Subject: A humanoid robot for our teaching labs

Hello,

We equip university labs, and our customers want a walking humanoid robot for courses, research and open days. It should have two legs with flat feet, two arms and a head, and run on its own battery. Please design one for us. We expect to sell 4,000 a year. It is a middle-priced product: cost matters, but the joints have to be good enough for research.

We need 27 driven joints: six in each leg, seven in each arm and one at the waist. The hands needn't move, but each must lift and hold 2 kg hung from it, out to at least 400 mm from the shoulder to the middle of the palm. Standing, the robot may be at most 1.45 m tall, and 450 mm wide with its arms hanging. Two people carry it, so it must weigh less than 40 kg. Switched off, it should rest on its knees, less than 1 m high.

It works indoors, in the dry, for two hours on a charge. The battery must be changed without tools. Students stand close by, so no cables may hang outside, and a radio stop must cut the motors' power. We also hang the robot from a gantry.

Our software needs two sensors in the head:

- A lidar, 65 x 65 x 60 mm, with four M3 holes on 48 x 36 mm. Its beams leave 47 mm from the mounting face and should see all round.
- A depth camera, 90 x 25 x 25 mm, with a 1/4-20 tripod thread. It sees 58 degrees upright and 87 degrees across, and must cover the floor from 0.5 to 3 m ahead of a standing robot.

Regards,
Laboratory equipment purchasing

**Design reasoning**

## What gravity asks of each joint

I set the robot's mass at 35 kg, or 343 N, and size the joints for slow worst cases. Walking shocks come on top and need tests.

| Joint | Worst slow case | Needs, N m | Drive, rated / peak |
|---|---|---|---|
| Hip pitch | torso level, about 17 kg at 0.3 m | 25 each, 50 on one leg | 30 / 88 |
| Hip roll | one leg, 343 N x 0.1165 m | 40 | 45 / 139 |
| Knee | one leg, thigh level, 343 N x 0.336 m | 115 | 45 / 139 |
| Ankle pitch | weight on the toe's edge, 343 N x 0.141 m | 48 | 50 peak |
| Shoulder | 2 kg at 0.46 m, plus about 6 for the arm | 15 | 9 / 25 |
| Elbow | 2 kg at 0.277 m, plus about 2 | 7 | 9 / 25 |
| Wrist pitch | 2 kg at 0.139 m, plus about 0.5 | 3.2 | 2.5 / 5 |

Waist and hip yaw carry little torque upright. They need a stiff bearing, and the waist a wide cable way.

## Main choices

| Question | Chosen | Alternative | Why it loses |
|---|---|---|---|
| Joint sizes | three modules: 79, 54 and 44 mm | the large one everywhere | motor, gears and output bearing weigh about 0.66 kg against 0.24 and 0.10; 18 swaps add 8 kg, making 43 kg |
| Ankle | two small modules in the shin, with rods | one small module on each ankle axis | 25 N m in pitch, where 48 are needed |
| Knee | axis 78 mm behind the thigh's line | axis on that line | thigh and calf, 45 + 40 mm deep, meet by about 152°; the kneeling rest uses 159° |
| Cables | through the joint axes | loops outside | the 90 mm waist turns 310° and would need 243 mm of slack |
| Links | two die-cast halves | milled from solid | 48 halves a robot are 192,000 a year, mostly hollow |

The leg's offsets put the sole 792 mm under the waist's origin. The crown lies 525 mm above it, so the robot stands 1,317 mm tall.

## One joint, three sizes

Each module has a frameless motor, a two-stage planetary reducer, a crossed roller bearing and two encoders. Its driver board sits under the rear cover. The large motor gives 6.5 N m at its peak:

- At 14.3:1 that is 93 N m before losses, for a peak of 88. It serves waist, hip pitch and hip yaw.
- At 22.5:1 it is 146 N m, for a peak of 139. It serves hip roll and knee.
- The small motor gives 1.7 N m x 16 = 27, for a peak of 25.
- The miniature gives 0.25 N m x 25 = 6.3, for a peak of 5.

A thin tube through each axis carries the output's encoder disc and guards any harness that passes. Both leg harnesses and the waist's own pass the waist. Three 4 mm bundles need a circle of 8.6 mm, so the fast large module has a 9.2 mm bore. The strong one has 7.2.

Large outputs drive their links through three 5 mm dowels on a 42 mm circle. At 139 N m each carries 139 / (3 x 0.021) = 2.2 kN, or 112 MPa in shear, if they share evenly.

## Legs that fold

Shoulder roll, elbow, knee and the last two wrist axes are forks: one cheek on the output, the other on a ball bearing on the module's cover. This keeps side loads from resting on one cheek.

Each ankle module turns a 30 mm crank with 25 N m, which puts 833 N in its rod. Two rods on a 30 mm heel lever give 50 N m in pitch. Standing 28.5 mm either side of the middle, they give 47 in roll. Both figures hold near mid-range.

The sole plate is 8 mm thick and backed by the yoke to 40 mm ahead of the ankle. With the weight on the toe's edge, 343 N x 101 mm on 63 x 8²/6 mm³ gives 52 MPa.

## A head built round the sensors

The lidar hangs upside down under the crown on 10 mm spacers, so its beams pass 4 mm under the head tray. Two pillars carry the head and the sensors' leads. The camera looks 48° down, which covers the floor from about 0.35 to 3.7 m ahead.

## How the pieces are made

| Pieces | Material | Process and what it asks |
|---|---|---|
| Link and frame halves | aluminium A380 | die casting: general draft 1.6°, most walls about 2 to 4 mm, 0.4 mm stock on seats |
| Housings, carriers, retainers, covers, sleeves | aluminium 6061-T6 | turning, then drilling or milling on all but the carriers |
| Output flanges, rotor hubs | aluminium 7075-T6 | turning; reamed dowel holes in flanges; hexagon broached in large and small hubs |
| Guard tubes | stainless 304 | sawn from tube |
| Crank, ankle cross | steel C45 | laser-cut; sawn bar; both reamed |
| Foot yoke | aluminium 6061-T6 | sawn from an extrusion of its outline |
| Sole, motor and shoulder plates | aluminium 6061-T6 | laser-cut, countersunk |
| Body covers, crown, face rim | PC-ABS | injection moulding |
| Neck, jaw, head tray | PA6-GF30 | injection moulding; they carry the head |
| Sole pads; hands | rubber NR; EPDM | compression moulding |

Motors, gear sets, bearings, encoder rings, battery, computer, fans, sensors and rod ends are bought.

## Power and harnesses

The pack holds 46.8 V x 9 Ah = 421 Wh, which allows 210 W on average for two hours. A main board behind a 60 A fuse feeds one chain for each limb and one for the waist. A leg's chain is limited to 30 A for two seconds, so its drives reach peak torque only at low speed.

## Building it and opening it again

1. Build each module. Its cover goes on last and comes off alone, leaving the board on the stator.
2. Build each leg from the hip roll link down. Build each hand with its wrist, then the arm from the upper arm down to it.
3. Screw the waist and hip pitch modules into the pelvis's front half, then close the rear half.
4. Fit the legs. A leg comes off again by eight screws under the hip cap, once its harness is unplugged.
5. Fit the waist column, close the torso round it and the shoulder modules, then add boards, covers and head.
6. Slide in the battery and fit the arms.

## Check against the brief

| Target | Verdict |
|---|---|
| 27 driven joints | met: 2 x 6 + 2 x 7 + 1 = 27 |
| Walking | to be tested: a slow push off the toes asks 48 of the ankle's 50 N m, which it has only near mid-range; 1 kg more from the changes named here takes all 50. A longer heel lever must raise that above 392 N x 0.141 m = 55, which 40 kg would ask |
| Height 1.45 m, width 450 mm | met: 1,317 mm, and about 420 mm with the arms 6° out, so that the hands clear the hips; stronger shoulders may add 30 mm at most |
| Under 40 kg | not shown: 35 kg is set, not added up, so the model's pieces must be weighed. If it holds, it leaves just under 5 for heavier drives and walls. There is one handle; the second carrier needs a grip too |
| Kneeling under 1 m | met: about 870 mm, or 930 with the lidar on top. That it stays up switched off isn't shown: only friction holds the torso over the hips, which must be worked out, or the hips need brakes |
| Reach 400 mm | met: 460 mm |
| Lift 2 kg in each hand | met in slow lifts, on peak torque: shoulder 15 of 25 N m, wrist 3.2 of 5 |
| Hold 2 kg at reach | missed as a steady load: shoulder 15 against 9 N m, wrist 3.2 against 2.5; hold it with the elbow bent and the hand hanging. Shoulder pitch and roll need drives rated at least 18 N m, wrist pitch 4, a fifth more than now, as the arm's weight is estimated and will grow; their weight and width must be worked out |
| Two hours | to be tested |
| Battery without tools | met: two catches, with the left arm swung clear |
| No cables outside | met: they run within the links' outlines, though the armpit and the back of the knee are open beside them |
| Radio stop | not in the model yet: the main board is meant to open the motor supply when the radio's signal drops, but a stop receiver and its hand-held sender must still be chosen and added |
| Gantry | not shown, even for a still load on upright slings: two M5 eyes, 343 / (2 x 14.2) = 12 MPa in the thread and about 78 in the bent 4 mm ring. Steel bears that, but these eyes have no rated load. Eyes that have one must replace them; a fall into the slings is to be tested |
| Lidar all round | missed: each pillar hides about 30°. It must stand on top of the crown, at 1,317 + 60 = 1,377 mm, where only the slings cross its beams |
| Camera 0.5 to 3 m | met straight ahead; missed in a patch at the right, which the clip-on microphone at the chin hides until it is taken off; it must be clipped elsewhere |
| Indoors, dry | met; there are no lip seals, so keep water away |
| Joints good for research | not shown: backlash and torque accuracy must be measured on each module, against limits that we need from you |
| Middle price | not costed: drives, castings and dies must be priced, against a ceiling that you name |

Weak spots, and what must change:

- There are no brakes. A stopped robot sinks, so early work belongs on the gantry. The only stop button on the body is the battery's power button. Each driver must short its motor's windings when the supply opens, to slow the sinking, and the back needs a stop button. The robot can still tip, so slings must hold it whenever anyone stands where it could fall.
- Waist and shoulder yaw have hard stops, but not for a crash at full speed. The waist's lug bears its drive's peak: 2.6 kN bends its root at about 80 MPa, and A380 yields at about 160. The shoulder's is one M2.5 screw head: 25 / 0.02425 = 1,031 N, or 304 MPa in shear before bending and preload. It must become a thicker pin. Hip pitch, hip yaw, shoulder pitch and wrist roll rely on the controller, and mustn't be turned past their range by hand. They need hard stops as well.
- The castings beside the knee reach an estimated 140 MPa at 139 N m. That leaves little margin and needs a fatigue test. A380 itself endures only about 140, so the walls there must first be thickened, at some cost in weight.
- The torso stops an arm that swings inward, so the motion planner must guard against it.
- Knees, elbows and armpits can crush fingers as they close. Guards, or limits on torque and speed near students, must be worked out.
- The head's joint isn't sized to lift the robot. Its pillars invite a grip, so neck, jaw and screws must be made as strong as a lifting point.

The model that follows doesn't have these changes yet. We can't release it to you until they are in and the robot has passed every test named here, a fall into the slings among them.

design.py (build123d, millimetres) builds the pieces and their assembly, and ends with product, the parts list, where each made piece names the folder of its shop programs. Its other words: bodies: what moves as one, the first standing still; joins: how the copies of a body hold; joints: a tree, each at 0 in the pose drawn; loops: pins that close a linkage; couples: gears, screws, belts and cables; cables: drawn only; order: each copy with the way it comes from, and how far; show: about six seconds of the product at work; yearly: how many are made in a year; spec: the ratings, loads, sizes and flows of such a product; drives: what moves each axis; tools: tool points with their payload; balances: it walks, flies, swims or balances; tolerances: datums, sizes and fits that matter, by piece. Part 1 of 5:

FILE: design.py
"""Humanoid robot with 27 driven axes, kneeling: six in each leg, seven in each arm and one at the waist."""

import math
from bisect import bisect
from collections import defaultdict, namedtuple
from dataclasses import dataclass, field, replace
from functools import cache, partial
from itertools import accumulate

from build123d import *
from build123d.topology import SkipClean


# ---------------------------------------------------------------- skeleton
# A link's frame has X forward, Y left and Z up when its joints are at zero. Left limbs are given; the right ones mirror them.
X, Y, Z = Vector(1, 0, 0), Vector(0, 1, 0), Vector(0, 0, 1)
PELVIS_HEIGHT, LEAN = 341, 4
HIP_OUT, HIP_DOWN = 64.5, 102.7
ROLL_OUT, ROLL_DOWN, HIP_TILT = 52, 30.5, 10
YAW_FORWARD, YAW_DOWN = 25, 124
KNEE_BACK, KNEE_DOWN = 78.3, 177.3
SHIN, ANKLE_DROP, SOLE_DROP = 300, 17.5, 35
WAIST_UP = 6
SHOULDER_OUT, SHOULDER_UP, SHOULDER_TILT = 100, 292, 16
BARREL_OUT, BARREL_DOWN = 38, 14
ARM_OUT, ARM_DOWN = 6, 103
ELBOW_FORWARD, ELBOW_DOWN = 20, 80.5
FOREARM, FOREARM_DROP = 100, 13
WRIST, WRIST_SPAN, HAND_OUT = 38, 46, 43

# name, the link it moves, offset, tilt, axis, the controller's range, angle as it kneels
Pivot = namedtuple("Pivot", "name link offset tilt way span angle")
WAIST = Pivot("waist yaw", "torso", (0, 0, 0), (0, 0, 0), Z, (-155, 155), -8)
LEG = [
    Pivot("hip pitch", "hip pitch link", (0, HIP_OUT, -HIP_DOWN), (0, 0, 0), Y, (-154, 154), -58.8),
    Pivot("hip roll", "hip roll link", (0, ROLL_OUT, -ROLL_DOWN), (0, -HIP_TILT, 0), X, (-30, 170), 5),
    Pivot("hip yaw", "thigh", (YAW_FORWARD, 0, -YAW_DOWN), (0, 0, 0), Z, (-158, 158), -2),
    Pivot("knee", "shin", (-KNEE_BACK, 0, -KNEE_DOWN), (0, HIP_TILT, 0), Y, (0, 165), 159),
    Pivot("ankle pitch", "ankle cross", (0, 0, -SHIN), (0, 0, 0), Y, (-50, 30), 8),
    Pivot("ankle roll", "foot", (0, 0, -ANKLE_DROP), (0, 0, 0), X, (-15, 15), 0),
]
ARM = [
    Pivot("shoulder pitch", "shoulder pitch link", (0, SHOULDER_OUT, SHOULDER_UP), (SHOULDER_TILT, 0, 0), Y, (-177, 153), 1),
    Pivot("shoulder roll", "shoulder roll link", (0, BARREL_OUT, -BARREL_DOWN), (-SHOULDER_TILT, 0, 0), X, (-91, 129), 1),
    Pivot("shoulder yaw", "upper arm", (0, ARM_OUT, -ARM_DOWN), (0, 0, 0), Z, (-150, 150), -20),
    Pivot("elbow", "forearm", (ELBOW_FORWARD, 0, -ELBOW_DOWN), (0, 0, 0), Y, (-60, 120), 59),
    Pivot("wrist roll", "wrist roll link", (FOREARM, 0, -FOREARM_DROP), (0, 0, 0), X, (-113, 113), 66),
    Pivot("wrist pitch", "wrist pitch link", (WRIST, 0, 0), (0, 0, 0), Y, (-92.5, 92.5), -71),
    Pivot("wrist yaw", "hand", (WRIST_SPAN, 0, 0), (0, 0, 0), Z, (-92.5, 92.5), 64),
]
SIDES = ("left", "right")
LEFT_ANGLES = {"shoulder pitch": 5, "shoulder roll": 4, "elbow": 54, "hip pitch": -58.7, "hip roll": 0, "hip yaw": 0}


def spot(at, z=Z, x=None):
    """A place with its Z along z."""
    return Plane(at, x_dir=x, z_dir=z).location


def flip(v):
    return Vector(Vector(v).X, -Vector(v).Y, Vector(v).Z)


def handed(side, place):
    """The same place on that side of the robot."""
    p = Plane(place)
    return place if side != "right" else spot(flip(p.origin), flip(p.z_dir), flip(p.x_dir))


def angle_of(side, axis):
    return LEFT_ANGLES.get(axis.name, axis.angle) if side == "left" else axis.angle


def step(side, axis):
    return handed(side, Pos(*axis.offset) * Rot(*axis.tilt) * Rot(*(axis.way * angle_of(side, axis))))


FRAME = {"pelvis": Rot(0, 0, 90) * Pos(0, 0, PELVIS_HEIGHT) * Rot(0, LEAN, 0)}
FRAME["torso"] = FRAME["pelvis"] * step("", WAIST)
for side in SIDES:
    for chain, parent in ((LEG, "pelvis"), (ARM, "torso")):
        for axis in chain:
            FRAME[f"{side} {axis.link}"] = FRAME[parent] * step(side, axis)
            parent = f"{side} {axis.link}"

# ---------------------------------------------------------------- screws and machined features
# ISO metric screws: pitch, clearance hole, and the heads of ISO 4762 and ISO 10642
PITCH = {2: 0.4, 2.5: 0.45, 3: 0.5, 4: 0.7, 5: 0.8, 6: 1}
CLEAR = {2: 2.4, 2.5: 2.9, 3: 3.4, 4: 4.5, 5: 5.5, 6: 6.6}
CAP_HEAD = {2: 3.8, 2.5: 4.5, 3: 5.5, 4: 7, 5: 8.5, 6: 10}
SUNK_HEAD = 2.24
LENGTHS = (4, 5, 6, 8, 10, 12, 14, 16, 20, 25, 30, 35, 40)
POINT = 0.18  # a 140 degree drill's point, in diameters

# kind: drill, tap (blind), tap through, ream, sink (90 degree countersink), spot (flat-bottom drill), seat (milled, with a floor), bore (through),
# shoulder (a seat behind a wall, with that wall's back: a disc cutter comes in from the parting's side)
Cut = namedtuple("Cut", "kind at along d depth")


def cut(kind, at, along, d, depth=0):
    return Cut(kind, Vector(at), Vector(along).normalized(), d, depth)


def core_size(d):
    return round(d - PITCH[d], 2)


def spun(profile, place=Location()):
    """The solid of a profile (r, z) about the Z of a place."""
    outline = Wire.make_polygon([(r, 0, z) for r, z in profile])
    return Solid.revolve(Face(outline), 360, Axis.Z).moved(place)


def tool_shape(c):
    """What a machined feature takes away."""
    r, deep = c.d / 2, c.depth
    if c.kind == "sink":
        profile = [(0, -1.5), (r + 1.5, -1.5), (0, r)]
    elif c.kind == "tap":
        core, end = core_size(c.d) / 2, deep + 2.5 * PITCH[c.d]
        profile = [(0, 0), (r, 0), (r, deep), (core, deep), (core, end), (0, end + 2 * core * POINT)]
    else:
        profile = [(0, 0), (r, 0), (r, deep), (0, deep + (c.d * POINT if c.kind in ("drill", "ream") else 0))]
    return spun(profile, spot(c.at, c.along))


def machine(cuts):
    """Takes machined features out of the part being built."""
    if cuts:
        add([tool_shape(c) for c in cuts], mode=Mode.SUBTRACT, clean=False)


def circle_of(count, diameter, start=0):
    return [Vector(diameter / 2, 0, 0).rotate(Axis.Z, start + 360 * k / count) for k in range(count)]


def length_for(grip, most):
    """The longest stock screw that goes through a grip and no further than most into its thread."""
    return max(n for n in LENGTHS if n <= grip + most + 1e-6)


def sunk_hole(at, along, d, depth):
    """A countersunk clearance hole whose screw has the top of its head at at."""
    return [cut("drill", Vector(at) - Vector(along) * 0.5, along, CLEAR[d], depth + 0.5), cut("sink", at, along, SUNK_HEAD * d)]


# ---------------------------------------------------------------- bodies for dies and moulds
# A casting or moulding is drawn standing on its parting plane, with the die opening along +Z.
DRAFT = math.tan(math.radians(1.6))  # upright walls lean by it
SHUT_OFF = math.tan(math.radians(3.6))  # a tall opening's edges lean by it, since cavity and core shut on each other there


def feature(build):
    """A body that is named by its sizes now and built when its piece is made."""
    return lambda *sizes, **more: partial(build, *sizes, **more)


def arch(x, y0, y1, high, n0, n1, crown, slope, tip, base):
    """A section across X from y0 over the crown to y1. n: 2 is elliptic, 5 nearly square. It leans in by slope, and along X by tip."""
    fine, leans = [], []
    for edge, power, turns in ((y0, n0, range(0, 100)), (y1, n1, range(100, -1, -1))):
        half = edge - crown
        leans.append(math.copysign(min(slope * high, 0.6 * abs(half)), half))
        for t in (k * math.pi / 200 for k in turns):
            rise = math.sin(t) ** (2 / power)
            fine.append(Vector(x + tip * high * rise, crown + (half - leans[-1] * rise) * abs(math.cos(t)) ** (2 / power), base + (high - base) * rise))
    run = [0, *accumulate((b - a).length for a, b in zip(fine, fine[1:]))]
    spots = [(bisect(run, s := run[-1] * k / 14) - 1, s) for k in range(1, 14)]
    points = [fine[0], *(fine[i] + (fine[i + 1] - fine[i]) * ((s - run[i]) / (run[i + 1] - run[i])) for i, s in spots), fine[-1]]
    ways = [Vector(tip * high, -lean, high - base).normalized() * (way * run[-1] / 14) for lean, way in zip(leans, (1, -1))]
    return Wire([Edge.make_spline(points, ways, parameters=list(range(15)), scale=False), Edge.make_line(points[-1], points[0])])


def closing(row, depth, how):
    """Rows that close an end over depth: a "barrel" that is round in plan, or a dome by its fullness (2 is elliptic)."""
    (x, y0, y1, high, n0, n1, crown), n = row, 2 if how == "barrel" else how
    return [(x + depth * (1 - (1 - f ** n) ** (1 / n)), crown + (y0 - crown) * f, crown + (y1 - crown) * f, high * (1 - 1.3 * (1 - f) ** 4 if how == "barrel" else f), n0, n1, crown)
            for f in (0.12, 0.2, 0.3, 0.4, 0.5, 0.6, 0.7, 0.8, 0.87, 0.93, 0.97, 0.99, 1)]


def evenly(rows):
    """Rows at even steps, on curves that pass through the given ones and never overshoot them."""
    steps = [math.hypot(b[0] - a[0], max(abs(v - u) for u, v in zip(a[1:4], b[1:4]))) for a, b in zip(rows, rows[1:])]
    rates = [[(v - u) / h for u, v in zip(a, b)] for a, b, h in zip(rows, rows[1:], steps)]
    slopes = [rates[0], *([2 * p * q / (p + q) if p * q > 0 else 0 for p, q in zip(a, b)] for a, b in zip(rates, rates[1:])), rates[-1]]
    out, count = [], min(max(round(sum(steps) / 9), len(rows) + 2, 8), 34)
    for i in range(count):
        s, k = i * sum(steps) / (count - 1), 0
        while k < len(steps) - 1 and s > steps[k]:
            s, k = s - steps[k], k + 1
        t, h = s / steps[k], steps[k]
        out.append([(1 + 2 * t) * (1 - t) ** 2 * a + t * (1 - t) ** 2 * h * p + t * t * (3 - 2 * t) * b + t * t * (t - 1) * h * q for a, b, p, q in zip(rows[k], rows[k + 1], slopes[k], slopes[k + 1])])
    return out


@feature
def body(rows, wall=0, start=None, end=None, caps=None):
    """A smooth half body along X through rows (x, y0, y1, height, n, crown's y); n may be a pair, and the crown may be left off.
    start, end: (depth, "barrel" or a dome's fullness), or None for a flat end with draft. With wall: the room inside it, with end walls as thick as caps."""
    rows = [(*r[:4], *(r[4] if isinstance(r[4], tuple) else (r[4], r[4])), r[5] if len(r) > 5 else (r[1] + r[2]) / 2) for r in rows]
    near = lambda k: (rows[max(k - 1, 0)], rows[min(k + 1, len(rows) - 1)])
    slope = lambda k, i: (near(k)[1][i] - near(k)[0][i]) / (near(k)[1][0] - near(k)[0][0])
    rows = [(r[0], *(r[i] + wall * math.hypot(1, slope(k, i)) * (1 if i == 1 else -1) for i in (1, 2, 3)), *r[4:]) for k, r in enumerate(rows)]
    for way, how, cap in zip((1, -1), (start, end), caps or (wall, wall)):
        first, rest = rows[::way][0], rows[::way][1:]
        first = (first[0] + way * cap, *first[1:])
        rows = ((closing(first, way * max(how[0] - wall, 1), how[1]) if how else [first]) + rest)[::way]
    rows = evenly(rows)
    tips = [DRAFT * ((not start) * (1 - k / (len(rows) - 1)) - (not end) * k / (len(rows) - 1)) for k in range(len(rows))]
    steep = [min(math.hypot(1, max(abs(slope(k, 1)), abs(slope(k, 2)))), 4) for k in range(len(rows))]
    return Solid.make_loft([arch(*r, DRAFT * s, tip, -0.5 * bool(wall)) for r, s, tip in zip(rows, steep, tips)])


def thickened(rows, more):
    """The rows for a room behind a thicker wall. more: how much thicker, by a row's x."""
    return [(x, y0 + more.get(x, 0), y1 - more.get(x, 0), high - more.get(x, 0), *rest) for x, y0, y1, high, *rest in rows]


@feature
def post(x, y, r, low, high, edge=0, grows=False, draft=DRAFT):
    """An upright cone of radius r at low that narrows by the draft (or grows), with a round edge at its top."""
    top = r + (high - low) * draft * (1 if grows else -1)
    cone = spun([(0, low), (r, low), (top, high), (0, high)], Pos(x, y))
    return cone.fillet(edge, cone.edges().group_by(Axis.Z)[-1]) if edge else cone


def outline_edges(corners, z, inset=0):
    """The arcs and lines of a closed outline through corners (x, y, radius), anticlockwise, moved inward by inset."""
    points, edges = [Vector(c[0], c[1], z) for c in corners], []
    for before, here, after, c in zip(points[-1:] + points[:-1], points, points[1:] + points[:1], corners):
        a, b = (before - here).normalized(), (after - here).normalized()
        half, convex = math.radians(a.get_angle(b)) / 2, math.copysign(1, b.cross(a).Z)
        middle, r = (a + b).normalized(), max(c[2] - convex * inset, 0.3)
        here += middle * (convex * inset / math.sin(half))
        edges.append((here + a * (r / math.tan(half)), here + middle * (r / math.sin(half) - r), here + b * (r / math.tan(half))))
    return [e for one, other in zip(edges, edges[1:] + edges[:1]) for e in (Edge.make_three_point_arc(*one), Edge.make_line(one[2], other[0]))]


def rounded_outline(corners, z, inset=0):
    return Wire(outline_edges(corners, z, inset))


@feature
def stack(*layers, smooth=False):
    """A loft through outlines, each (corners, height, inset)."""
    return Solid.make_loft([rounded_outline(*layer) for layer in layers], ruled=not smooth)


def block(corners, low, high, grows=False):
    """An outline raised from low to high, narrowing by the draft (or growing)."""
    return stack((corners, low, 0), (corners, high, (high - low) * DRAFT * (-1 if grows else 1)))


def opening(corners, low, high):
    """A way through a wall, from the parting's side."""
    return stack((corners, low, 0), (corners, high, (high - low) * SHUT_OFF))


def oblong(x0, x1, y0, y1, r=1):
    return [(x0, y0, r), (x1, y0, r), (x1, y1, r), (x0, y1, r)]


def both_sides(half):
    """An outline that is symmetric about X, from its corners at negative y, in rising x."""
    return half + [(x, -y, r) for x, y, r in half[::-1] if y]


@feature
def trough(at, along, r, start, end, edge=0, base=-0.5):
    """Half a round bar that lies in the parting plane, from start to end along its axis, with draft on its ends."""
    profile = [(0, start), (r, start + r * DRAFT), (r, end - r * DRAFT), (0, end)]
    if edge:
        profile[1:3] = [(r - edge, profile[1][1]), (r, profile[1][1] + edge), (r, profile[2][1] - edge), (r - edge, profile[2][1])]
    bar = spun(profile, spot(at, along, -Z))
    return bar.split(Plane.XY.offset(base), Keep.TOP)


@feature
def drum_half(at, along, r, start, end, base=-0.5, edge=0):
    """The same with flat ends that lean in."""
    ends = block(oblong(start, end, -r - 3, r + 3), base, r + 1)().moved(spot(at, Z, along))
    rim = [(r - edge - 1, start - 1), (r, start + edge), (r, end - edge), (r - edge - 1, end + 1)] if edge else [(r, start - 1), (r, end + 1)]
    return (spun([(0, start - 1), *rim, (0, end + 1)], spot(at, along, -Z)) & ends).solid()


@feature
def rib(at, along, start, end, wide, high=60):
    """A wall across an axis, from start to end along it, that thickens toward its root."""
    return block(oblong(start, end, -wide, wide, 0.6), -1, high, grows=True)().moved(spot(at, Z, along))


@feature
def web(start, end, thick, low=-1):
    """A rib between two points of the plan, from the height low to the roof."""
    run = Vector(end) - Vector(start)
    return block(oblong(0, run.length, -thick / 2, thick / 2, 0.6), low, 70, grows=True)().moved(spot(start, Z, run))


@feature
def relief(start, end, wide, high, r):
    """A step out of a half's edge, right across it, whose corner at the end is round."""
    side = rounded_outline([(start, -3, 0.3), (end + 3 * DRAFT, -3, 0.3), (end - high * DRAFT, high, r), (start, high, 0.3)], -wide)
    return Solid.extrude(Face(side), Z * (2 * wide)).moved(Rot(90, 0, 0))


@feature
def crosswise(corners, start, end, at=(0, 0, 0), along=Y):
    """An upright outline through corners (across, height, radius), drawn from start to end along an axis in the parting."""
    prism = Solid.extrude(Face(rounded_outline(corners, -end)), Z * (end - start))
    return prism.moved(spot(at, Z, Vector(along).cross(Z)) * Rot(90, 0, 0))


@feature
def channel(at, along, start, end, wide, high):
    """A way along an axis, from the parting up to the height high."""
    return block(oblong(start, end, -wide, wide, 1.5), -0.35, high)().moved(spot(at, Z, along))


@feature
def sparing(way, *bosses):
    """A way that leaves these bosses standing."""
    return way().cut(*built(bosses)).solid()


@feature
def trimmed(form, facets, wall=0, within=None):
    """A body cut back by flat facets (a point, the way out), and to what lies within another. With wall: the facets lie so much further in."""
    solid = (form() & within()).solid() if within else form()
    for at, out in facets:
        solid = solid.split(Plane(at, z_dir=out).offset(-wall), Keep.BOTTOM)
    return solid


@feature
def laid(form, place, base):
    """A body that is drawn in another frame, as far as it lies above the height base."""
    return form().moved(place).split(Plane.XY.offset(base), Keep.TOP)


@dataclass
class Shell:
    """A die casting or moulding, by the bodies that form it, and what is machined afterwards."""
    outer: list = field(default_factory=list)  # stands on the parting
    room: list = field(default_factory=list)  # the hollow that the core forms
    lugs: list = field(default_factory=list)  # bosses and ribs that stand in the hollow
    ways: list = field(default_factory=list)  # openings and rough seats that the core forms
    dents: list = field(default_factory=list)  # recesses that the cavity forms
    cuts: list = field(default_factory=list)


def built(features):
    return [f() for f in features]


def room_of(shell):
    """The hollow, with the bosses and ribs left standing in it."""
    rooms = built(shell.room)
    with SkipClean():
        room = rooms[0].fuse(*rooms[1:]) if rooms[1:] else rooms[0]
        return list((room.cut(*built(shell.lugs)) if shell.lugs else room).solids())


MADE_SHELLS = {}


def moulded(shell, mirrored=False):
    """The finished piece: outer body, less the core's hollow, the cavity's recesses and the machined features."""
    if id(shell) not in MADE_SHELLS:
        outer, room, ways, dents = built(shell.outer), shell.room and room_of(shell), built(shell.ways), built(shell.dents)
        with BuildPart() as piece, SkipClean():
            add(outer, clean=False)
            for hollows in filter(None, (room, ways, dents)):
                add(hollows, mode=Mode.SUBTRACT, clean=False)
            machine(shell.cuts)
        MADE_SHELLS[id(shell)] = piece.part
    return MADE_SHELLS[id(shell)].mirror(Plane.XZ) if mirrored else MADE_SHELLS[id(shell)]


# ---------------------------------------------------------------- joint modules
# A module has its output face at z = 0 and its body below; its sizes along the axis are depths from that face. The cable port is at +X.
@dataclass(frozen=True)
class Module:
    name: str
    case: float  # outside diameter
    nose: float  # how far the output hub stands out of the housing
    hub: tuple  # pilot diameter, its length, clamp groove's diameter, its width
    bolts: tuple  # output screws: size, circle, thread depth, count
    dowels: tuple  # the angles of the dowels between them, which leave a link one way to go on
    roller: tuple  # crossed roller bearing: bore, outside, width
    retainer: tuple  # its threaded ring: length, bore, holes for the pin socket
    gear: tuple  # ring gear: outside, pitch diameter, length; face width of the first stage
    planets: int  # in the output stage
    carrier: tuple  # screws from flange to carrier: size, circle; between them its drive pins: diameter, length, circle
    stator: tuple  # outside, bore, length, end winding
    rotor: float  # the magnet rotor's bore
    bearing: tuple  # rotor bearings: name, bore, outside, width
    tube: tuple  # cable guard: outside, wall
    shank: tuple  # the sun's, through both rotor bearings: its hexagon across flats; its DIN 471 circlip's size, groove, thickness and width over the eyes
    lip: float  # in front of the rotor bearings, round the sun's collar
    tracks: tuple  # radii of the nonius and the master track on the output's encoder disc
    board: float  # driver board's thickness
    eye: float  # its cable hole
    bridge: tuple  # where its first half bridge lies; length and width of the gap pad on it
    sockets: tuple  # along X: the mouths of its inlet and of the onward socket, if it has one
    pigtail: tuple  # where an onward harness is soldered in
    port: float  # the width of the way for the plugs
    lid: float
    front: tuple  # tapped holes in the housing's face: size, count, circle
    mount: float  # tapped holes in its side
    idler: tuple  # bearing on the cover's stub: name, bore, outside, width
    cheek: float  # thickness of a fork's cheek

    roller_at = property(lambda m: m.nose + m.retainer[0])
    gear_at = property(lambda m: m.roller_at + m.roller[2])
    wall_at = property(lambda m: m.gear_at + m.gear[2])
    stator_at = property(lambda m: m.wall_at + MID_WALL + 0.3)
    stack_at = property(lambda m: m.stator_at + m.stator[3])
    stack_end = property(lambda m: m.stator_at + m.stator[2] - m.stator[3])
    bearing_at = property(lambda m: m.wall_at + m.lip)
    bearing_end = property(lambda m: m.bearing_at + 2 * m.bearing[3])
    board_at = property(lambda m: m.stator_at + m.stator[2] + 0.7)
    skirt_at = property(lambda m: m.board_at + m.board)
    lid_at = property(lambda m: m.skirt_at + CHAMBER)
    length = property(lambda m: m.lid_at + m.lid)
    mount_at = property(lambda m: m.wall_at - m.mount / 2 - 1.2)
    encoder_at = property(lambda m: m.board_at - ENCODER_GAP)  # the faces of both encoder rings
    disc = property(lambda m: round(2 * m.tracks[1] + 2.7))  # the output's encoder disc
    pad_thick = property(lambda m: CHAMBER - TRANSISTOR_HIGH)
    thread = property(lambda m: m.roller[1] + 2)
    recess_at = property(lambda m: m.encoder_at - DISC_THICK - 0.4)  # the floor of the rotor hub's recess for that disc
    clip_at = property(lambda m: m.recess_at - m.shank[3] - CLIP_LAND)  # the face that the circlip bears on
    lock = property(lambda m: round((m.gear[0] + m.gear[1]) / 4, 1))  # the tip of the set screw that keys the ring gear, from the axis
    half = property(lambda m: (m.length - INSET) / 2)  # half the width of a barrel that holds it
    face = property(lambda m: m.half + INSET)  # its output face, from that barrel's middle
    fork = property(lambda m: m.half + SIDE_GAP)  # a cheek's inner face, likewise


MID_WALL, CHAMBER, SKIRT = 1.5, 5, 4.3
INSET, SIDE_GAP = 2, 0.8
FINE_PITCH, ENCODER_GAP, DISC_THICK, TRANSISTOR_HIGH = 0.5, 1.3, 1, 1
NOTCH_WIDTH, NOTCH_REACH, LATCH_ROOM = 8, 6, 2  # the cover is notched round the board's screws, and over the latch of the inlet
COVER_SCREW, COVER_SCREW_IN, BOARD_SCREW, POST_THREAD = 2, 3, 2, 4.5
DOWEL, DRIVE_DOWEL, HALF_DOWEL = (3, 6), (5, 10), (4, 10)  # ISO 2338: for clocking a hub or a housing, in a large output flange, between two halves or under a crank
CRANK_DOWELS = (24, (120, 240))  # in the small flange: their circle and angles
LEAD_IN, PRESS, LOCATE, SLIP, GLUE_GAP, COVER_PLAY, TUBE_PLAY = 0.3, 0.04, 0.02, 0.04, 0.05, 0.16, 0.03
DOWEL_PLAY, DOWEL_POSITION = 0.03, 0.02  # of a link or a crank on its flange's dowels; the zone in which a dowel hole's axis lies
HUB_PILOT, CLIP_LAND = 2.5, 1.1  # the round part of the shank that centres the rotor hub; the shank's end beyond its circlip
JOURNAL, JOURNAL_FLAT = (6.5, 2), 3  # the mini's sun has no shank: it sits on a journal of the hub (diameter, length), with a flat so far from the axis
INLETS, INLET_NOTCH, DATA_INLET = (3.7, -10.8), (14.5, 29), (27, 14.5)  # the large board's two XT30 sockets, along Y; the lid's notch over them: reach, width; the mouth of its data socket
NIP = 0.15  # the flange ends so far short of the carrier, so that their screws squeeze the inner roller ring

# The output's encoder is a two-track nonius disc: 32 pole pairs of 1.28 mm poles in the large module, 16 of 1.5 in the small, 16 of 1.28 in the mini
LARGE = Module("Large", case=79, nose=6, hub=(57, 0, 0, 0), bolts=(4, 42, 8, 8), dowels=(90, 180, 270), roller=(50, 66, 8), retainer=(2.5, 57.5, 3), gear=(63, 57, 15, 3), planets=4, carrier=(4, 43, 5, 5, 36),
               stator=(75, 57, 21, 2), rotor=47, bearing=("6802", 15, 24, 5), tube=(8, 0.4), shank=(13, 13, 12.4, 1, 20.8), lip=1, tracks=(9.44, 13.04),
               board=1.6, eye=11, bridge=(11, 16.5, 18, 6), sockets=(25, -12), pigtail=(-26, 3), port=34, lid=1.4, front=(3, 12, 73.5), mount=5, idler=("6803", 17, 26, 5), cheek=9.7)
SMALL = Module("Small", case=54, nose=7, hub=(36, 2, 31, 4.5), bolts=(3, 25, 6, 6), dowels=(), roller=(30, 41, 5), retainer=(2.5, 36.5, 1.5), gear=(39, 34, 11.5, 3), planets=3, carrier=(2.5, 21, 3, 3.5, 21),
               stator=(50, 34, 20, 3), rotor=26, bearing=("6800", 10, 19, 5), tube=(6, 0.3), shank=(8.5, 8, 7.6, 0.8, 14.7), lip=1, tracks=(4.04, 7.64),
               board=1.2, eye=6.4, bridge=(6.6, 13.5, 10, 4), sockets=(17.5, -8), pigtail=(), port=21.5, lid=1.3, front=(2.5, 4, 48.5), mount=4, idler=("6801", 12, 21, 5), cheek=7.2)
MINI = Module("Mini", case=44, nose=4.5, hub=(25, 0, 0, 0), bolts=(2, 19, 4, 6), dowels=(), roller=(20, 31, 5), retainer=(2.5, 25.5, 1.5), gear=(29.5, 26, 9, 2.1), planets=3, carrier=(2, 13.5, 2, 3, 13.5),
              stator=(40, 27, 12, 1.5), rotor=19, bearing=("MR128", 8, 12, 3.5), tube=(3.5, 0.3), shank=(), lip=2.5, tracks=(2.92, 6.52),
              board=1.2, eye=3.4, bridge=(5.7, 9.1, 0, 0), sockets=(14.5,), pigtail=(-11, 0), port=13.5, lid=1.3, front=(2, 4, 38.5), mount=2.5, idler=("688", 8, 16, 5), cheek=7.2)
MODULES = (LARGE, SMALL, MINI)
WIDE = replace(LARGE, tube=(10, 0.4))  # the fast reducer's suns leave room for a wider cable way, which the three harnesses through the waist need
BORED = ("flange", "guard tube", "output encoder ring")  # the pieces that differ by it
LOCK_WAY = X.rotate(Axis.Z, 45)

# A drive: its module, the two planetary stages, rated and peak torque in N m, and speed in rad/s
Drive = namedtuple("Drive", "name module stages rated peak speed")
FAST = Drive("Fast", WIDE, (4.5, 3.18), 30, 88, 32)
STRONG = Drive("Strong", LARGE, (4.5, 5), 45, 139, 20)
LIGHT = Drive("Small", SMALL, (3.56, 4.5), 9, 25, 37)
TINY = Drive("Mini", MINI, (5, 5), 2.5, 5, 22)
DRIVES = (FAST, STRONG, LIGHT, TINY)


def piece_of(m, part):
    return f"{FAST.name if m is WIDE and part in BORED else m.name} {part}"


def stepped(steps, start, inside=False, lead=LEAD_IN):
    """A lathe profile (r, z) from depth start through steps (diameter, depth of its end), with a lead-in on every edge that stands out."""
    points, way = [], 1 if inside else -1
    for k, (d, end) in enumerate(steps):
        for depth, other, toward in ((start, steps[k - 1][0] if k else None, 1), (end, steps[k + 1][0] if k + 1 < len(steps) else None, -1)):
            proud = other is None or (other - d) * way > 2.5 * lead
            corner = [(d / 2 + way * lead, -depth), (d / 2, -depth - toward * lead)] if proud and lead else [(d / 2, -depth)]
            points += corner[::toward]
        start = end
    return points


def turned(outside, inside, cuts=()):
    """A piece revolved from its outer and inner profile, and then drilled."""
    with BuildPart() as piece:
        with BuildSketch(Plane.XZ):
            Polygon(*outside, *inside[::-1], align=None)
        revolve(axis=Axis.Z)
        machine(cuts)
    return piece.part


def ring(outside, inside, start, end, lead=0.0):
    return turned(stepped([(outside, end)], start, lead=lead), stepped([(inside, end)], start, True, lead))


def bolt_holes(m):
    return circle_of(m.bolts[3], m.bolts[1], 180 / m.bolts[3])


def dowel_places(m, turn=0):
    return [(X * (m.bolts[1] / 2)).rotate(Axis.Z, angle + turn) for angle in m.dowels]


def dowel_seats(m, face, thick, turn=0):
    """Holes through a link's pad for the dowels of an output flange; the pad rises from face, or hangs from it if thick is negative."""
    way = Z * math.copysign(1, thick)
    return [cut("ream", Vector(face) + p - way * 0.5, way, DRIVE_DOWEL[0] + DOWEL_PLAY, abs(thick) + 1.5) for p in dowel_places(m, turn)]


def front_holes(m):
    return circle_of(m.front[1], m.front[2], 180 / m.front[1])


def crank_dowels():
    return [(X * (CRANK_DOWELS[0] / 2)).rotate(Axis.Z, angle) for angle in CRANK_DOWELS[1]]


def face_dowels():
    """In the small housing's face, between its screws."""
    return circle_of(2, SMALL.front[2], 90)


def cover_screws(m):
    """Where the cover's radial screws have their heads, and the way they point out."""
    return [(p - Z * (m.lid_at - COVER_SCREW_IN), p.normalized()) for p in circle_of(3, m.case - 0.3, 60)]


def board_holes(m):
    return circle_of(2, m.stator[0] - 4.6, 90)


def housing_profiles(m):
    inside = [(m.thread, m.roller_at + 1), (m.roller[1], m.gear_at), (m.gear[0], m.wall_at), (m.stator[0] - 1, m.stack_at), (m.stator[0], m.lid_at)]
    return stepped([(m.case - SLIP, m.lid_at)], m.nose), stepped(inside, m.nose, True)


def housing_cuts(m):
    cuts = [cut("tap", p - Z * m.nose, -Z, m.front[0], 2 * m.front[0] + 0.8) for p in front_holes(m)]
    cuts += [cut("ream", p - Z * m.nose, -Z, DOWEL[0], DOWEL[1] / 2 + 0.5) for p in face_dowels() if m is SMALL]
    cuts += [cut("tap through", way * (m.case / 2) - Z * m.mount_at, -way, m.mount, (m.case - m.gear[0]) / 2 + 0.5) for way in (X, Y, -X, -Y, LOCK_WAY)]
    return cuts + [c for at, out in cover_screws(m) for c in sunk_hole(at, -out, COVER_SCREW, 2.5)]


def make_housing(m):
    with BuildPart() as housing:
        add(turned(*housing_profiles(m), housing_cuts(m)))
        with Locations((m.case / 2, 0, -m.lid_at)):
            Box(m.case / 2, m.port, 2 * CHAMBER, mode=Mode.SUBTRACT)
    return housing.part


def bearing_carrier_profiles(m):
    outside = [(m.stator[0] - 1 - SLIP, m.wall_at + MID_WALL), (m.bearing[2] + 4, m.bearing_end)]
    return stepped(outside, m.wall_at), stepped([(max(m.bearing[2] - 2, m.bearing[1] + 2.8), m.bearing_at), (m.bearing[2], m.bearing_end)], m.wall_at, True)


def make_bearing_carrier(m):
    return turned(*bearing_carrier_profiles(m))


def retainer_profiles(m):
    profiles = stepped([(m.thread, m.roller_at)], m.nose), stepped([(m.retainer[1], m.roller_at)], m.nose, True)
    return [[(profile[1][0], -m.nose), *profile[2:]] for profile in profiles]


def retainer_cuts(m):
    """For a socket with six pins."""
    return [cut("drill", p - Z * m.nose, -Z, m.retainer[2], m.retainer[0] + 0.5) for p in circle_of(6, (m.thread + m.retainer[1]) / 2 - 0.2)]


def make_retainer(m):
    return turned(*retainer_profiles(m), retainer_cuts(m))


def flange_profiles(m):
    """It runs close in the retainer's bore, as a gap seal for the grease. The guard tube's seat is bored with the journal, and ends at a shoulder."""
    pilot, head, groove, width = m.hub
    nose = [(pilot - SLIP, head), (groove, head + width), (pilot - 0.1, m.roller_at - 0.5)] if groove else [(pilot - SLIP, m.roller_at - 0.5)]
    outside = [*nose, (m.roller[0] + 3, m.roller_at), (m.roller[0], m.gear_at - NIP)]
    bore, seat, end = m.tube[0] / 2 - m.tube[1], (m.tube[0] + TUBE_PLAY) / 2, NIP - m.gear_at
    return stepped(outside, 0), [(bore + m.bolts[0] / 2 + 0.3, 0), (bore, 1 - TUBE_AT), (bore, -TUBE_AT), (seat, -TUBE_AT), (seat, end + LEAD_IN), (seat + LEAD_IN, end)]


TUBE_AT = 4


def carrier_holes(m):
    return circle_of(m.planets, m.carrier[1], 180 / m.planets)


def carrier_pins(m):
    return circle_of(m.planets, m.carrier[4])


def carrier_seat(m):
    """Depth of the heads of the screws that hold the carrier, and their length."""
    length = length_for(0, m.gear_at + 1.5 * m.carrier[0] - m.carrier[0] - 0.5)
    return m.gear_at + 1.5 * m.carrier[0] - length, length


def flange_cuts(m):
    d, seat = m.carrier[0], carrier_seat(m)[0]
    cuts = [cut("tap", p, -Z, m.bolts[0], m.bolts[2]) for p in bolt_holes(m)]
    cuts += [c for p in carrier_holes(m) for c in (cut("spot", p, -Z, CAP_HEAD[d] + 0.5, seat), cut("drill", p, -Z, CLEAR[d], m.gear_at + 0.5))]
    cuts += [cut("ream", p + Z * (NIP - m.gear_at), Z, m.carrier[2], m.carrier[3] + 0.7) for p in carrier_pins(m)]
    cuts += [cut("ream", p, -Z, DRIVE_DOWEL[0], DRIVE_DOWEL[1] / 2 + 0.5) for p in dowel_places(m)]
    cuts += [cut("ream", p, -Z, HALF_DOWEL[0], HALF_DOWEL[1] / 2 + 0.5) for p in crank_dowels() if m is SMALL]
    return cuts + ([dowel_hole(groove_dowel(m))] if m.hub[2] else [])


def groove_dowel(m):
    """Where the clocking dowel leaves a hub's groove."""
    return Vector(m.hub[2] / 2, 0, -m.hub[1] - m.hub[3] / 2)


def dowel_hole(mouth):
    return cut("ream", mouth, -X, DOWEL[0], DOWEL[1] - 1.5)


def make_flange(m):
    return turned(*flange_profiles(m), flange_cuts(m))


def rotor_hub_profiles(m):
    """The output's encoder disc turns in a recess in its rear, and the circlip lies in a deeper one. A hexagon is broached through its bore."""
    outside = [(m.bearing[1] + 2, m.bearing_end + 0.6), (m.rotor - SLIP, m.encoder_at)]
    if not m.shank:
        start, outside = m.bearing_at - JOURNAL[1], [(JOURNAL[0] - SLIP, m.bearing_at), (m.bearing[1], m.bearing_end), *outside]
        return stepped(outside, start, lead=0.2), stepped([(m.tube[0] + 0.5, m.recess_at), (m.disc + 1, m.encoder_at)], start, True, 0)
    inside = [(m.bearing[1], m.bearing_end + HUB_PILOT + 0.2), (m.shank[0], m.clip_at), (m.shank[4] + 0.5, m.recess_at), (m.disc + 1, m.encoder_at)]
    mouth = stepped(inside[:1], m.bearing_end, True, 0.2)[:2]
    return stepped(outside, m.bearing_end, lead=0.2), mouth + stepped(inside, m.bearing_end, True, 0)[1:]


def make_rotor_hub(m):
    """The hexagon takes the peak torque at 50 MPa in the large module and 30 in the small."""
    with BuildPart() as hub:
        add(turned(*rotor_hub_profiles(m)))
        if m.shank:
            with BuildSketch(Plane.XY.offset(-m.bearing_end - HUB_PILOT - 0.2)):
                RegularPolygon(m.shank[0] / 2, 6, major_radius=False)
            extrude(amount=m.bearing_end + HUB_PILOT - m.clip_at, mode=Mode.SUBTRACT)
        else:
            with BuildSketch(Plane.XY.offset(-m.bearing_at)), Locations((JOURNAL_FLAT, 0)):
                Rectangle(JOURNAL[0], JOURNAL[0], align=(Align.MIN, Align.CENTER))
            extrude(amount=m.bearing_at, mode=Mode.SUBTRACT)
    return hub.part


def make_guard_tube(m):
    return ring(m.tube[0], m.tube[0] - 2 * m.tube[1], TUBE_AT, m.encoder_at)


def cover_profiles(m, stub):
    outside = [(m.stator[0] - COVER_PLAY, m.lid_at), (m.case - SLIP, m.length)]
    outside += [(m.idler[1] + 2.5, m.length + SIDE_GAP), (m.idler[1] - LOCATE, m.length + SIDE_GAP + m.idler[3] - 0.2)] if stub else []
    inside = [(m.stator[0] - 2 * SKIRT, m.lid_at), (m.tube[0] + 0.5, outside[-1][1])]
    return stepped(outside, m.skirt_at + 0.2), stepped(inside, m.skirt_at + 0.2, True)


def cover_cuts(m):
    return [cut("tap through", at - out * (m.case - 0.3 - m.stator[0]) / 2, -out, COVER_SCREW, SKIRT + 0.3) for at, out in cover_screws(m)]


def cover_notches(m):
    """Angle, the radius that it reaches, width and offset: the port, which the inlet's plugs pass, and one round each screw of the board. The board lies face down, so its Y is turned round."""
    over_inlets = [(0, *INLET_NOTCH, -sum(INLETS) / 2)] * (m.name == LARGE.name)
    return [(0, m.sockets[0] - LATCH_ROOM, m.port, 0), *over_inlets, *((angle, m.stator[0] / 2 - NOTCH_REACH, NOTCH_WIDTH, 0) for angle in (90, 270))]


def make_cover(m, stub=False):
    """It goes on last and comes off alone: the board stays on the stator, with its sockets, its screws and the motor's solder joints in the open."""
    with BuildPart() as cover:
        add(turned(*cover_profiles(m, stub), cover_cuts(m)))
        with BuildSketch(Plane.XY.offset(-m.skirt_at)):
            for angle, reach, width, aside in cover_notches(m):
                with Locations(Rot(0, 0, angle) * Pos(reach + 20, aside)):
                    RectangleRounded(40, width, 3)
        extrude(amount=-CHAMBER - m.lid, mode=Mode.SUBTRACT)
    return cover.part


MOTOR_LEADS, MOTOR_LEAD_HOLE = {"U": (11, 28), "V": (-11, 28), "W": (-11, -28)}, 3  # the large stator's three leads come straight up from its winding


PIGTAIL_HOLE, PIGTAIL_PITCH = {"Large": 1.4, "Mini": 0.9}, {"Large": 4.2, "Mini": 3.3}


def pigtail_holes(m):
    """Where a soldered harness's cores go through the driver board: plus and minus, twice on the large one."""
    (x, y), half = m.pigtail, PIGTAIL_PITCH[m.name] / 2
    return [[(x + along, y + across) for across in (-half, half)] for along in ((-half, half) if m is LARGE else (0,))]


def driver_sizes(m):
    """The driver board's diameter and its cable hole."""
    return m.stator[0] - 0.6, m.eye


def bridges(m):
    """Where the three half bridges lie on the driver board."""
    x, y = m.bridge[:2]
    return dict(zip("UVW", ((x, y), (-x, y), (-x, -y))))


def make_driver_board(m):
    with BuildPart() as board:
        with BuildSketch():
            Circle(driver_sizes(m)[0] / 2)
            Circle(driver_sizes(m)[1] / 2, mode=Mode.SUBTRACT)
            with Locations(*board_holes(m)):
                Circle(1.1, mode=Mode.SUBTRACT)
            if m is LARGE:
                with Locations(*MOTOR_LEADS.values()):
                    Circle(MOTOR_LEAD_HOLE / 2, mode=Mode.SUBTRACT)
            if m.pigtail:
                with Locations(*sum(pigtail_holes(m), [])):
                    Circle(PIGTAIL_HOLE[m.name] / 2, mode=Mode.SUBTRACT)
        extrude(amount=m.board)
    return board.part


# Bought for the modules: frameless motors, gear sets, bearings and encoder rings. Teeth are drawn as pitch cylinders and a set's two carriers as one body
def make_stator(m):
    """Two posts of its rear insulator, with threaded inserts, carry the driver board."""
    outside, bore, length, _ = m.stator
    winding, end = outside - 8, m.stator_at + length
    with BuildPart() as stator:
        add(turned(stepped([(winding, m.stack_at), (outside - SLIP, m.stack_end), (winding, end)], m.stator_at, lead=0),
                   stepped([(bore + 1, m.stack_at), (bore, m.stack_end), (bore + 1, end)], m.stator_at, True, 0)))
        with BuildSketch(Plane.XY.offset(-m.stack_end)), Locations(*board_holes(m)):
            Circle(2.1)
        extrude(amount=m.stack_end - m.board_at)
        machine([cut("spot", p - Z * m.board_at, Z, BOARD_SCREW, POST_THREAD) for p in board_holes(m)])
    return stator.part


def make_magnet_rotor(m):
    return ring(m.stator[1] - 1, m.rotor, m.stack_at, m.stack_end)


def make_gap_pad(m):
    """As squeezed between a half bridge and the cover's lid."""
    return cuboid(*m.bridge[2:], m.pad_thick)


def stage_width(m):
    """Face widths of the first and the second stage."""
    return m.gear[3], m.gear[2] - 3.6 - m.gear[3]


def sun_sizes(drive):
    return [drive.module.gear[1] / (ratio - 1) for ratio in drive.stages]


def make_ring_gear(drive):
    m = drive.module
    with BuildPart() as gear:
        add(ring(m.gear[0] - SLIP, m.gear[1], m.gear_at + 0.2, m.wall_at, LEAD_IN))
        machine([cut("spot", LOCK_WAY * (m.case / 2) - Z * m.mount_at, -LOCK_WAY, m.mount + SLIP, m.case / 2 - m.lock)])
    return gear.part


def make_sun_gear(drive):
    """One hardened piece with its shank, whose collar bears on the front bearing. The mini's seat lies in its collar alone, so that a rim is left under its teeth."""
    m = drive.module
    front, teeth_end = m.wall_at - 0.3 - stage_width(m)[0], m.wall_at - 0.3
    steps = [(sun_sizes(drive)[0], teeth_end), (m.bearing[1] + 2, m.bearing_at)]
    if m.shank:
        flats, clip, groove, thick, _ = m.shank
        steps += [(m.bearing[1], m.bearing_end), (m.bearing[1] - LOCATE, m.bearing_end + HUB_PILOT), (clip - SLIP, m.clip_at), (groove, m.clip_at + thick + 0.1), (clip - SLIP, m.recess_at)]
    with BuildPart() as gear:
        add(turned(stepped(steps, front, lead=0), stepped([(m.tube[0] + 0.5, steps[-1][1])], front, True, 0)))
        if m.shank:
            with BuildSketch(Plane.XY.offset(-m.bearing_end - HUB_PILOT)):
                RegularPolygon((flats - 2 * GLUE_GAP) / 2, 6, major_radius=False)
                Circle(m.tube[0] / 2 + 0.25, mode=Mode.SUBTRACT)
            extrude(amount=m.bearing_end + HUB_PILOT + 0.1 - m.clip_at)
        else:
            with BuildSketch(Plane.XY.offset(-m.bearing_at)):
                Circle(JOURNAL[0] / 2)
                split(bisect_by=Plane.YZ.offset(JOURNAL_FLAT + LOCATE), keep=Keep.BOTTOM)
            extrude(amount=JOURNAL[1] + 0.1, mode=Mode.SUBTRACT)
    return gear.part


def make_circlip(m):
    """DIN 471, as it lies in its groove, on z = 0."""
    _, size, groove, thick, over = m.shank
    eye = (over - size) / 2 - 0.7
    with BuildPart() as clip:
        with BuildSketch():
            with Locations((-0.3, 0)):
                Circle(groove / 2 + 1.5)
            with Locations(*(((groove + eye) / 2, way * (eye / 2 + 0.4)) for way in (1, -1))):
                Circle(eye / 2)
                Circle(eye / 4, mode=Mode.SUBTRACT)
            Circle(groove / 2, mode=Mode.SUBTRACT)
            Rectangle(over, 1, align=(Align.MIN, Align.CENTER), mode=Mode.SUBTRACT)
        extrude(amount=thick)
    return clip.part


def make_planet_set(drive):
    """Output carrier with its drive pins and planets, the second sun, the first carrier and its planets."""
    m, (first, second) = drive.module, stage_width(drive.module)
    plate = m.gear_at + 1.5
    middle = plate + second
    last = m.wall_at - 0.6
    with BuildPart() as gears:
        add(ring(m.roller[0] + 3, m.tube[0] + 0.5, m.gear_at, plate))
        add(ring(sun_sizes(drive)[1], m.tube[0] + 0.5, plate, middle + 0.3))
        add(ring(m.gear[1] - 3, m.tube[0] + 0.5, middle + 0.3, last - first))
        for sun, count, start, end in zip(sun_sizes(drive), (3, m.planets), (last - first, plate), (last, middle)):
            with BuildSketch(Plane.XY.offset(-start)):
                with PolarLocations((m.gear[1] + sun) / 4, count):
                    Circle((m.gear[1] - sun) / 4 - 0.1)
            extrude(amount=start - end)
        with BuildSketch(Plane.XY.offset(-plate)):
            with Locations(*carrier_holes(m)):
                Circle(0.8 * m.carrier[0])
        extrude(amount=-second)
        with BuildSketch(Plane.XY.offset(-m.gear_at)), Locations(*carrier_pins(m)):
            Circle((m.carrier[2] - LOCATE) / 2)
        extrude(amount=m.carrier[3])
        machine([cut("spot", p - Z * m.gear_at, -Z, m.carrier[0], 1.5 * m.carrier[0] + 0.8) for p in carrier_holes(m)])
    return gears.part


def make_race(sizes, outer):
    """One ring of a ball bearing (name, bore, outside, width), standing on z = 0; the outer one carries the shields."""
    _, bore, outside, width = sizes
    split = bore + 0.32 * (outside - bore)
    if not outer:
        return ring(split, bore, -width, 0)
    land = outside - 0.3 * (outside - bore)
    return turned(stepped([(outside, 0)], -width, lead=0), stepped([(land, 0.3 - width), (split + 0.1, -0.3), (land, 0)], -width, True, 0))


def make_roller_race(m, outer):
    """The crossed rollers run between the two rings' vees."""
    bore, outside, width = m.roller
    middle, vee = (bore + outside) / 4, 0.22 * width
    path = [(middle - vee / 2, -m.roller_at - width / 2 + vee), (middle + vee / 2, -m.roller_at - width / 2), (middle - vee / 2, -m.roller_at - width / 2 - vee)]
    track = [(r + (0.03 if outer else -0.03), z) for r, z in [(path[0][0], -m.roller_at), *path, (path[0][0], -m.gear_at)]]
    if outer:
        return turned(stepped([(outside, m.gear_at)], m.roller_at), track)
    return turned(track, stepped([(bore, m.gear_at)], m.roller_at, True))


def make_encoder_ring(m, output):
    """Both are magnetised with many poles, so that the field of one has died away at the other's sensor. The rotor's has the motor's pole count."""
    if output:
        return ring(m.disc, m.tube[0] + SLIP, m.encoder_at - DISC_THICK, m.encoder_at)
    return ring(m.rotor + 6, m.rotor, m.stack_end, m.encoder_at)

@cache
def make_screw(standard, d, length):
    """Head above z = 0 and shank below; a countersunk screw or a set screw has its top at z = 0."""
    head = {"ISO4762": [(0, d), (CAP_HEAD.get(d, 0) / 2 - 0.1 * d, d), (CAP_HEAD.get(d, 0) / 2, 0.9 * d), (CAP_HEAD.get(d, 0) / 2, 0), (d / 2, 0)],
            "ISO7380": [(0, 0.55 * d), (0.4 * d, 0.55 * d), (0.8 * d, 0.28 * d), (0.95 * d, 0.08 * d), (0.95 * d, 0), (d / 2, 0)],
            "ISO7045": [(0, 0.8 * d), (0.6 * d, 0.8 * d), (d, 0.36 * d), (d, 0), (d / 2, 0)],
            "TAPPING": [(0, 0.83 * d), (0.62 * d, 0.83 * d), (0.95 * d, 0.45 * d), (0.95 * d, 0), (d / 2, 0)],
            "ISO4026": [(0, 0), (0.39 * d, 0), (d / 2, -0.12 * d)],
            "ISO10642": [(0, 0), (SUNK_HEAD * d / 2, 0), (d / 2, -(SUNK_HEAD - 1) * d / 2)]}[standard]
    tip = [(d / 2, 0.8 * d - length), (0.1 * d, -length)] if standard == "TAPPING" else [(d / 2, 0.12 * d - length), (0.39 * d, -length)]
    with BuildPart() as screw:
        with BuildSketch(Plane.XZ):
            Polygon(*head, *tip, (0, -length), align=None)
        revolve(axis=Axis.Z)
        with BuildSketch(Plane.XY.offset(head[0][1])):
            RegularPolygon((0.25 if standard == "ISO4026" else 0.33) * d, 6, major_radius=False)
        extrude(amount=-0.4 * d, mode=Mode.SUBTRACT)
    return screw.part


def make_dowel(d, length):
    """ISO 2338, from z = 0 up."""
    return turned(stepped([(d, 0)], -length, lead=0.1 * d), [(0, length), (0, 0)])


# ---------------------------------------------------------------- links: two die-cast halves each
# A link is drawn in its parting's frame, with X along it. Half 1 lies toward +Z; half -1 is drawn the same way up and mirrored.
STOCK = 0.4  # cast on every face that is machined
ARM_WALL, LEG_WALL, FRAME_WALL, COVER_WALL = 2.3, 3, 2.6, 2.2  # walls, and the ribs and bosses behind them
BOSS_WALL, HEAD_ROOM = 1.7, 0.35
SLIT = 0.3  # each half stands back so far where the two clamp something
HIGH = 70  # above every half

Screw = namedtuple("Screw", "standard d length place")


@dataclass
class Link:
    name: str
    place: Location  # the parting's frame in the link's own
    halves: dict
    titles: tuple = ("inner half", "outer half")
    screws: dict = field(default_factory=lambda: defaultdict(list))  # by what they fasten


def clamshell(name, place, outer, room, **more):
    return Link(name, place, {s: Shell(list(outer), list(room)) for s in (1, -1)}, **more)


def on_half(s, v):
    """A point or direction of a half's drawing, in the link."""
    return Vector(Vector(v).X, Vector(v).Y, s * Vector(v).Z)


def screw_in(link, s, job, standard, d, length, head, out):
    link.screws[job].append(Screw(standard, d, length, spot(on_half(s, head), on_half(s, out))))


def tie(link, x, y, d, seat=6, head=-1, grip=2, web=0, notch=0):
    """A cap screw across the parting: a well and boss in one half, a tapped boss in the other. web: how far that one runs on into the wall; notch: the well, out through it."""
    well, length = CAP_HEAD[d] / 2 + HEAD_ROOM, length_for(seat, grip * d + 0.5)
    over, under = link.halves[head], link.halves[-head]
    upright = lambda r, low, on: block(oblong(x - r, x + r, y - r - on * (y < 0), y + r + on * (y > 0), r - 0.2), low, HIGH, grows=True) if on else post(x, y, r, low, HIGH, grows=True)
    over.lugs.append(upright(well + BOSS_WALL - 0.2, -1, notch))
    over.dents.append(upright(well, seat, notch))
    over.ways += [post(x, y, CLEAR[d] / 2 - STOCK, -0.25, seat + 0.2)] * (d > 3)
    over.cuts.append(cut("drill", (x, y, 0), Z, CLEAR[d], seat + 0.5))
    under.lugs.append(upright(d / 2 + BOSS_WALL, -1, web))
    under.ways += [post(x, y, core_size(d) / 2 - STOCK, -0.25, length - seat)] * (d > 4)
    under.cuts.append(cut("tap", (x, y, 0), Z, d, length - seat + 0.6))
    screw_in(link, head, "ties", "ISO4762", d, length, (x, y, seat), Z)


def hub_wall(m):
    """From the output face to the outer face of the wall that is clamped in the hub's groove, and that wall's thickness."""
    outside = m.hub[1] + m.hub[3] - 0.25
    return outside, outside - m.hub[1] - 0.25 - m.hub[0] / 2 * DRAFT


def slit(link, start, end):
    for half in link.halves.values():
        half.ways.append(block(oblong(min(start, end), max(start, end), -80, 80), -0.9, SLIT))


def dowel_pocket(link, x, r):
    """Holds a hub's clocking dowel in the parting."""
    for half in link.halves.values():
        half.ways.append(block(oblong(x - 2.9, x + 2.9, r - 2, r + 2.3, 0.4), -0.7, DOWEL[0] / 2 + 0.03))


def hub_clamp(link, m, spread, slit_end, head=-1, at=0, inward=1):
    """The link's end wall grips the groove of an output hub whose face is at x = at. Two M4 screws draw it shut across a slit, which holds 38 N m."""
    r, outside, face, way = m.hub[2] / 2, hub_wall(m)[0], X * at, X * inward
    slit(link, at - inward * (outside + 2), slit_end)
    dowel_pocket(link, at + inward * groove_dowel(m).Z, r)
    for half in link.halves.values():
        half.ways.append(trough(face, way, r - STOCK, -outside - 2.5, -1))
        half.cuts.append(cut("bore", face - way * (outside + 0.5), way, 2 * r, outside - 1))
    for y in (1, -1):
        tie(link, at, y * spread, 4, 8, head, web=8, notch=8)


# A turned sleeve that is bolted and dowelled to a large output flange. Heights are from that flange's face: the link bears on its collar at seat, and grips its land up to end
Sleeve = namedtuple("Sleeve", "collar seat land end tip bore floor")
SLEEVE_TIP, SLEEVE_SUNK, SLEEVE_WAY, SLEEVE_RIB = 2.5, 1.5, 22, 4.5


def sleeve_dowel(sleeve):
    return Vector(sleeve.land / 2, 0, sleeve.seat + 2.5)


def sleeve_clamp(link, sleeve, wide, slit_end, at=0):
    """The link's end wall and a rib, bored in line, grip the two ends of a sleeve's land; a machined seat bears on its collar."""
    mouth, rib_end = at + sleeve.seat - SLEEVE_SUNK, at + sleeve.end - 1.5
    slit(link, mouth - 2, slit_end)
    dowel_pocket(link, at + sleeve_dowel(sleeve).Z, sleeve.land / 2)
    for half in link.halves.values():
        half.lugs.append(rib((rib_end, 0, 0), X, -SLEEVE_RIB, 0, wide))
        half.ways.append(trough((0, 0, 0), X, sleeve.land / 2 - STOCK, mouth - 2.5, rib_end + 2.5))
        half.cuts += [cut("seat", (mouth - 0.5, 0, 0), X, sleeve.collar + 1, SLEEVE_SUNK + 0.5), cut("bore", (mouth - 0.5, 0, 0), X, sleeve.land, rib_end - mouth + 2)]


def side_screw(link, m, face, out, crown, boss=True, root=-1, job="mount"):
    """Each half is screwed into the side of a module's housing. Under a high crown the screw sits in a well, close to the housing."""
    at, d, most = Vector(face) - Vector(out) * m.mount_at, m.mount, (m.case - m.gear[0]) / 2 - 0.6
    for s, half in link.halves.items():
        if crown - m.case / 2 > 2 * d:
            standard, top, well = "ISO4762", m.case / 2 + 5.5, CAP_HEAD[d] / 2 + HEAD_ROOM
            half.lugs.append(post(at.X, at.Y, well + BOSS_WALL, root, HIGH, grows=True))
            half.dents.append(post(at.X, at.Y, well, top, HIGH, grows=True))
            half.cuts.append(cut("drill", at + Z * (m.case / 2 - 0.5), Z, CLEAR[d], top - m.case / 2 + 1))
        else:
            standard, top = "ISO10642", crown
            half.lugs += [post(at.X, at.Y, 1.12 * d + 0.8, root, HIGH, grows=True)] * boss
            half.cuts += sunk_hole(at + Z * top, -Z, d, top - m.case / 2 + 0.5)
        screw_in(link, s, f"{job} {s}", standard, d, length_for(top - m.case / 2, most), at + Z * top, Z)


def cradle(link, m, face, out, mouth, crown, wide=60, ribs=None, **screwed):
    """A module lies in the parting with its output face at face, looking along out; the link ends at the depth mouth. Bored ribs carry it."""
    face, out = Vector(face), Vector(out)
    for half in link.halves.values():
        half.lugs += [rib(face, -out, start, end, wide) for start, end in ribs or ((mouth - 1, m.mount_at + 0.5), (m.lid_at - 11, m.lid_at - 8))]
        half.ways.append(trough(face, -out, m.case / 2 - STOCK, mouth - 2, m.length + 1))
        half.cuts.append(cut("bore", face - out * (mouth - 0.5), -out, m.case, m.length + 1.5 - mouth))
    side_screw(link, m, face, out, crown, **screwed)


def face_screws(link, m, face, out, job="front"):
    """Each half's end wall is screwed to the face of a module's housing."""
    for s, half in link.halves.items():
        half.ways.append(trough(face, -out, m.hub[0] / 2 + 0.8, 0, m.nose + 2))
        for p in (p for p in front_holes(m) if p.X > 1):
            sunk = INSET + p.X * DRAFT + 0.15
            head = face + Z * p.X + Z.cross(out) * p.Y - out * sunk
            half.cuts += sunk_hole(head, -out, m.front[0], m.nose - sunk + 0.5)
            screw_in(link, s, f"{job} {s}", "ISO10642", m.front[0], length_for(m.nose - sunk, 2 * m.front[0] + 0.2), head, out)


def barrel_cradle(link, m, face, out, rear):
    """A module lies in the parting, screwed to a front wall; the barrel runs from INSET to the depth rear, and is bored from there."""
    face, out = Vector(face), Vector(out)
    for half in link.halves.values():
        half.lugs += [rib(face, -out, 0, m.nose + 3, 60), rib(face, -out, m.lid_at - 9, m.lid_at - 6, 60)]
        half.ways.append(drum_half(face, -out, m.case / 2 - STOCK, m.nose + STOCK, rear + 2))
        half.cuts.append(cut("seat", face - out * (rear + 0.5), out, m.case, rear + 0.5 - m.nose))
    face_screws(link, m, face, out)
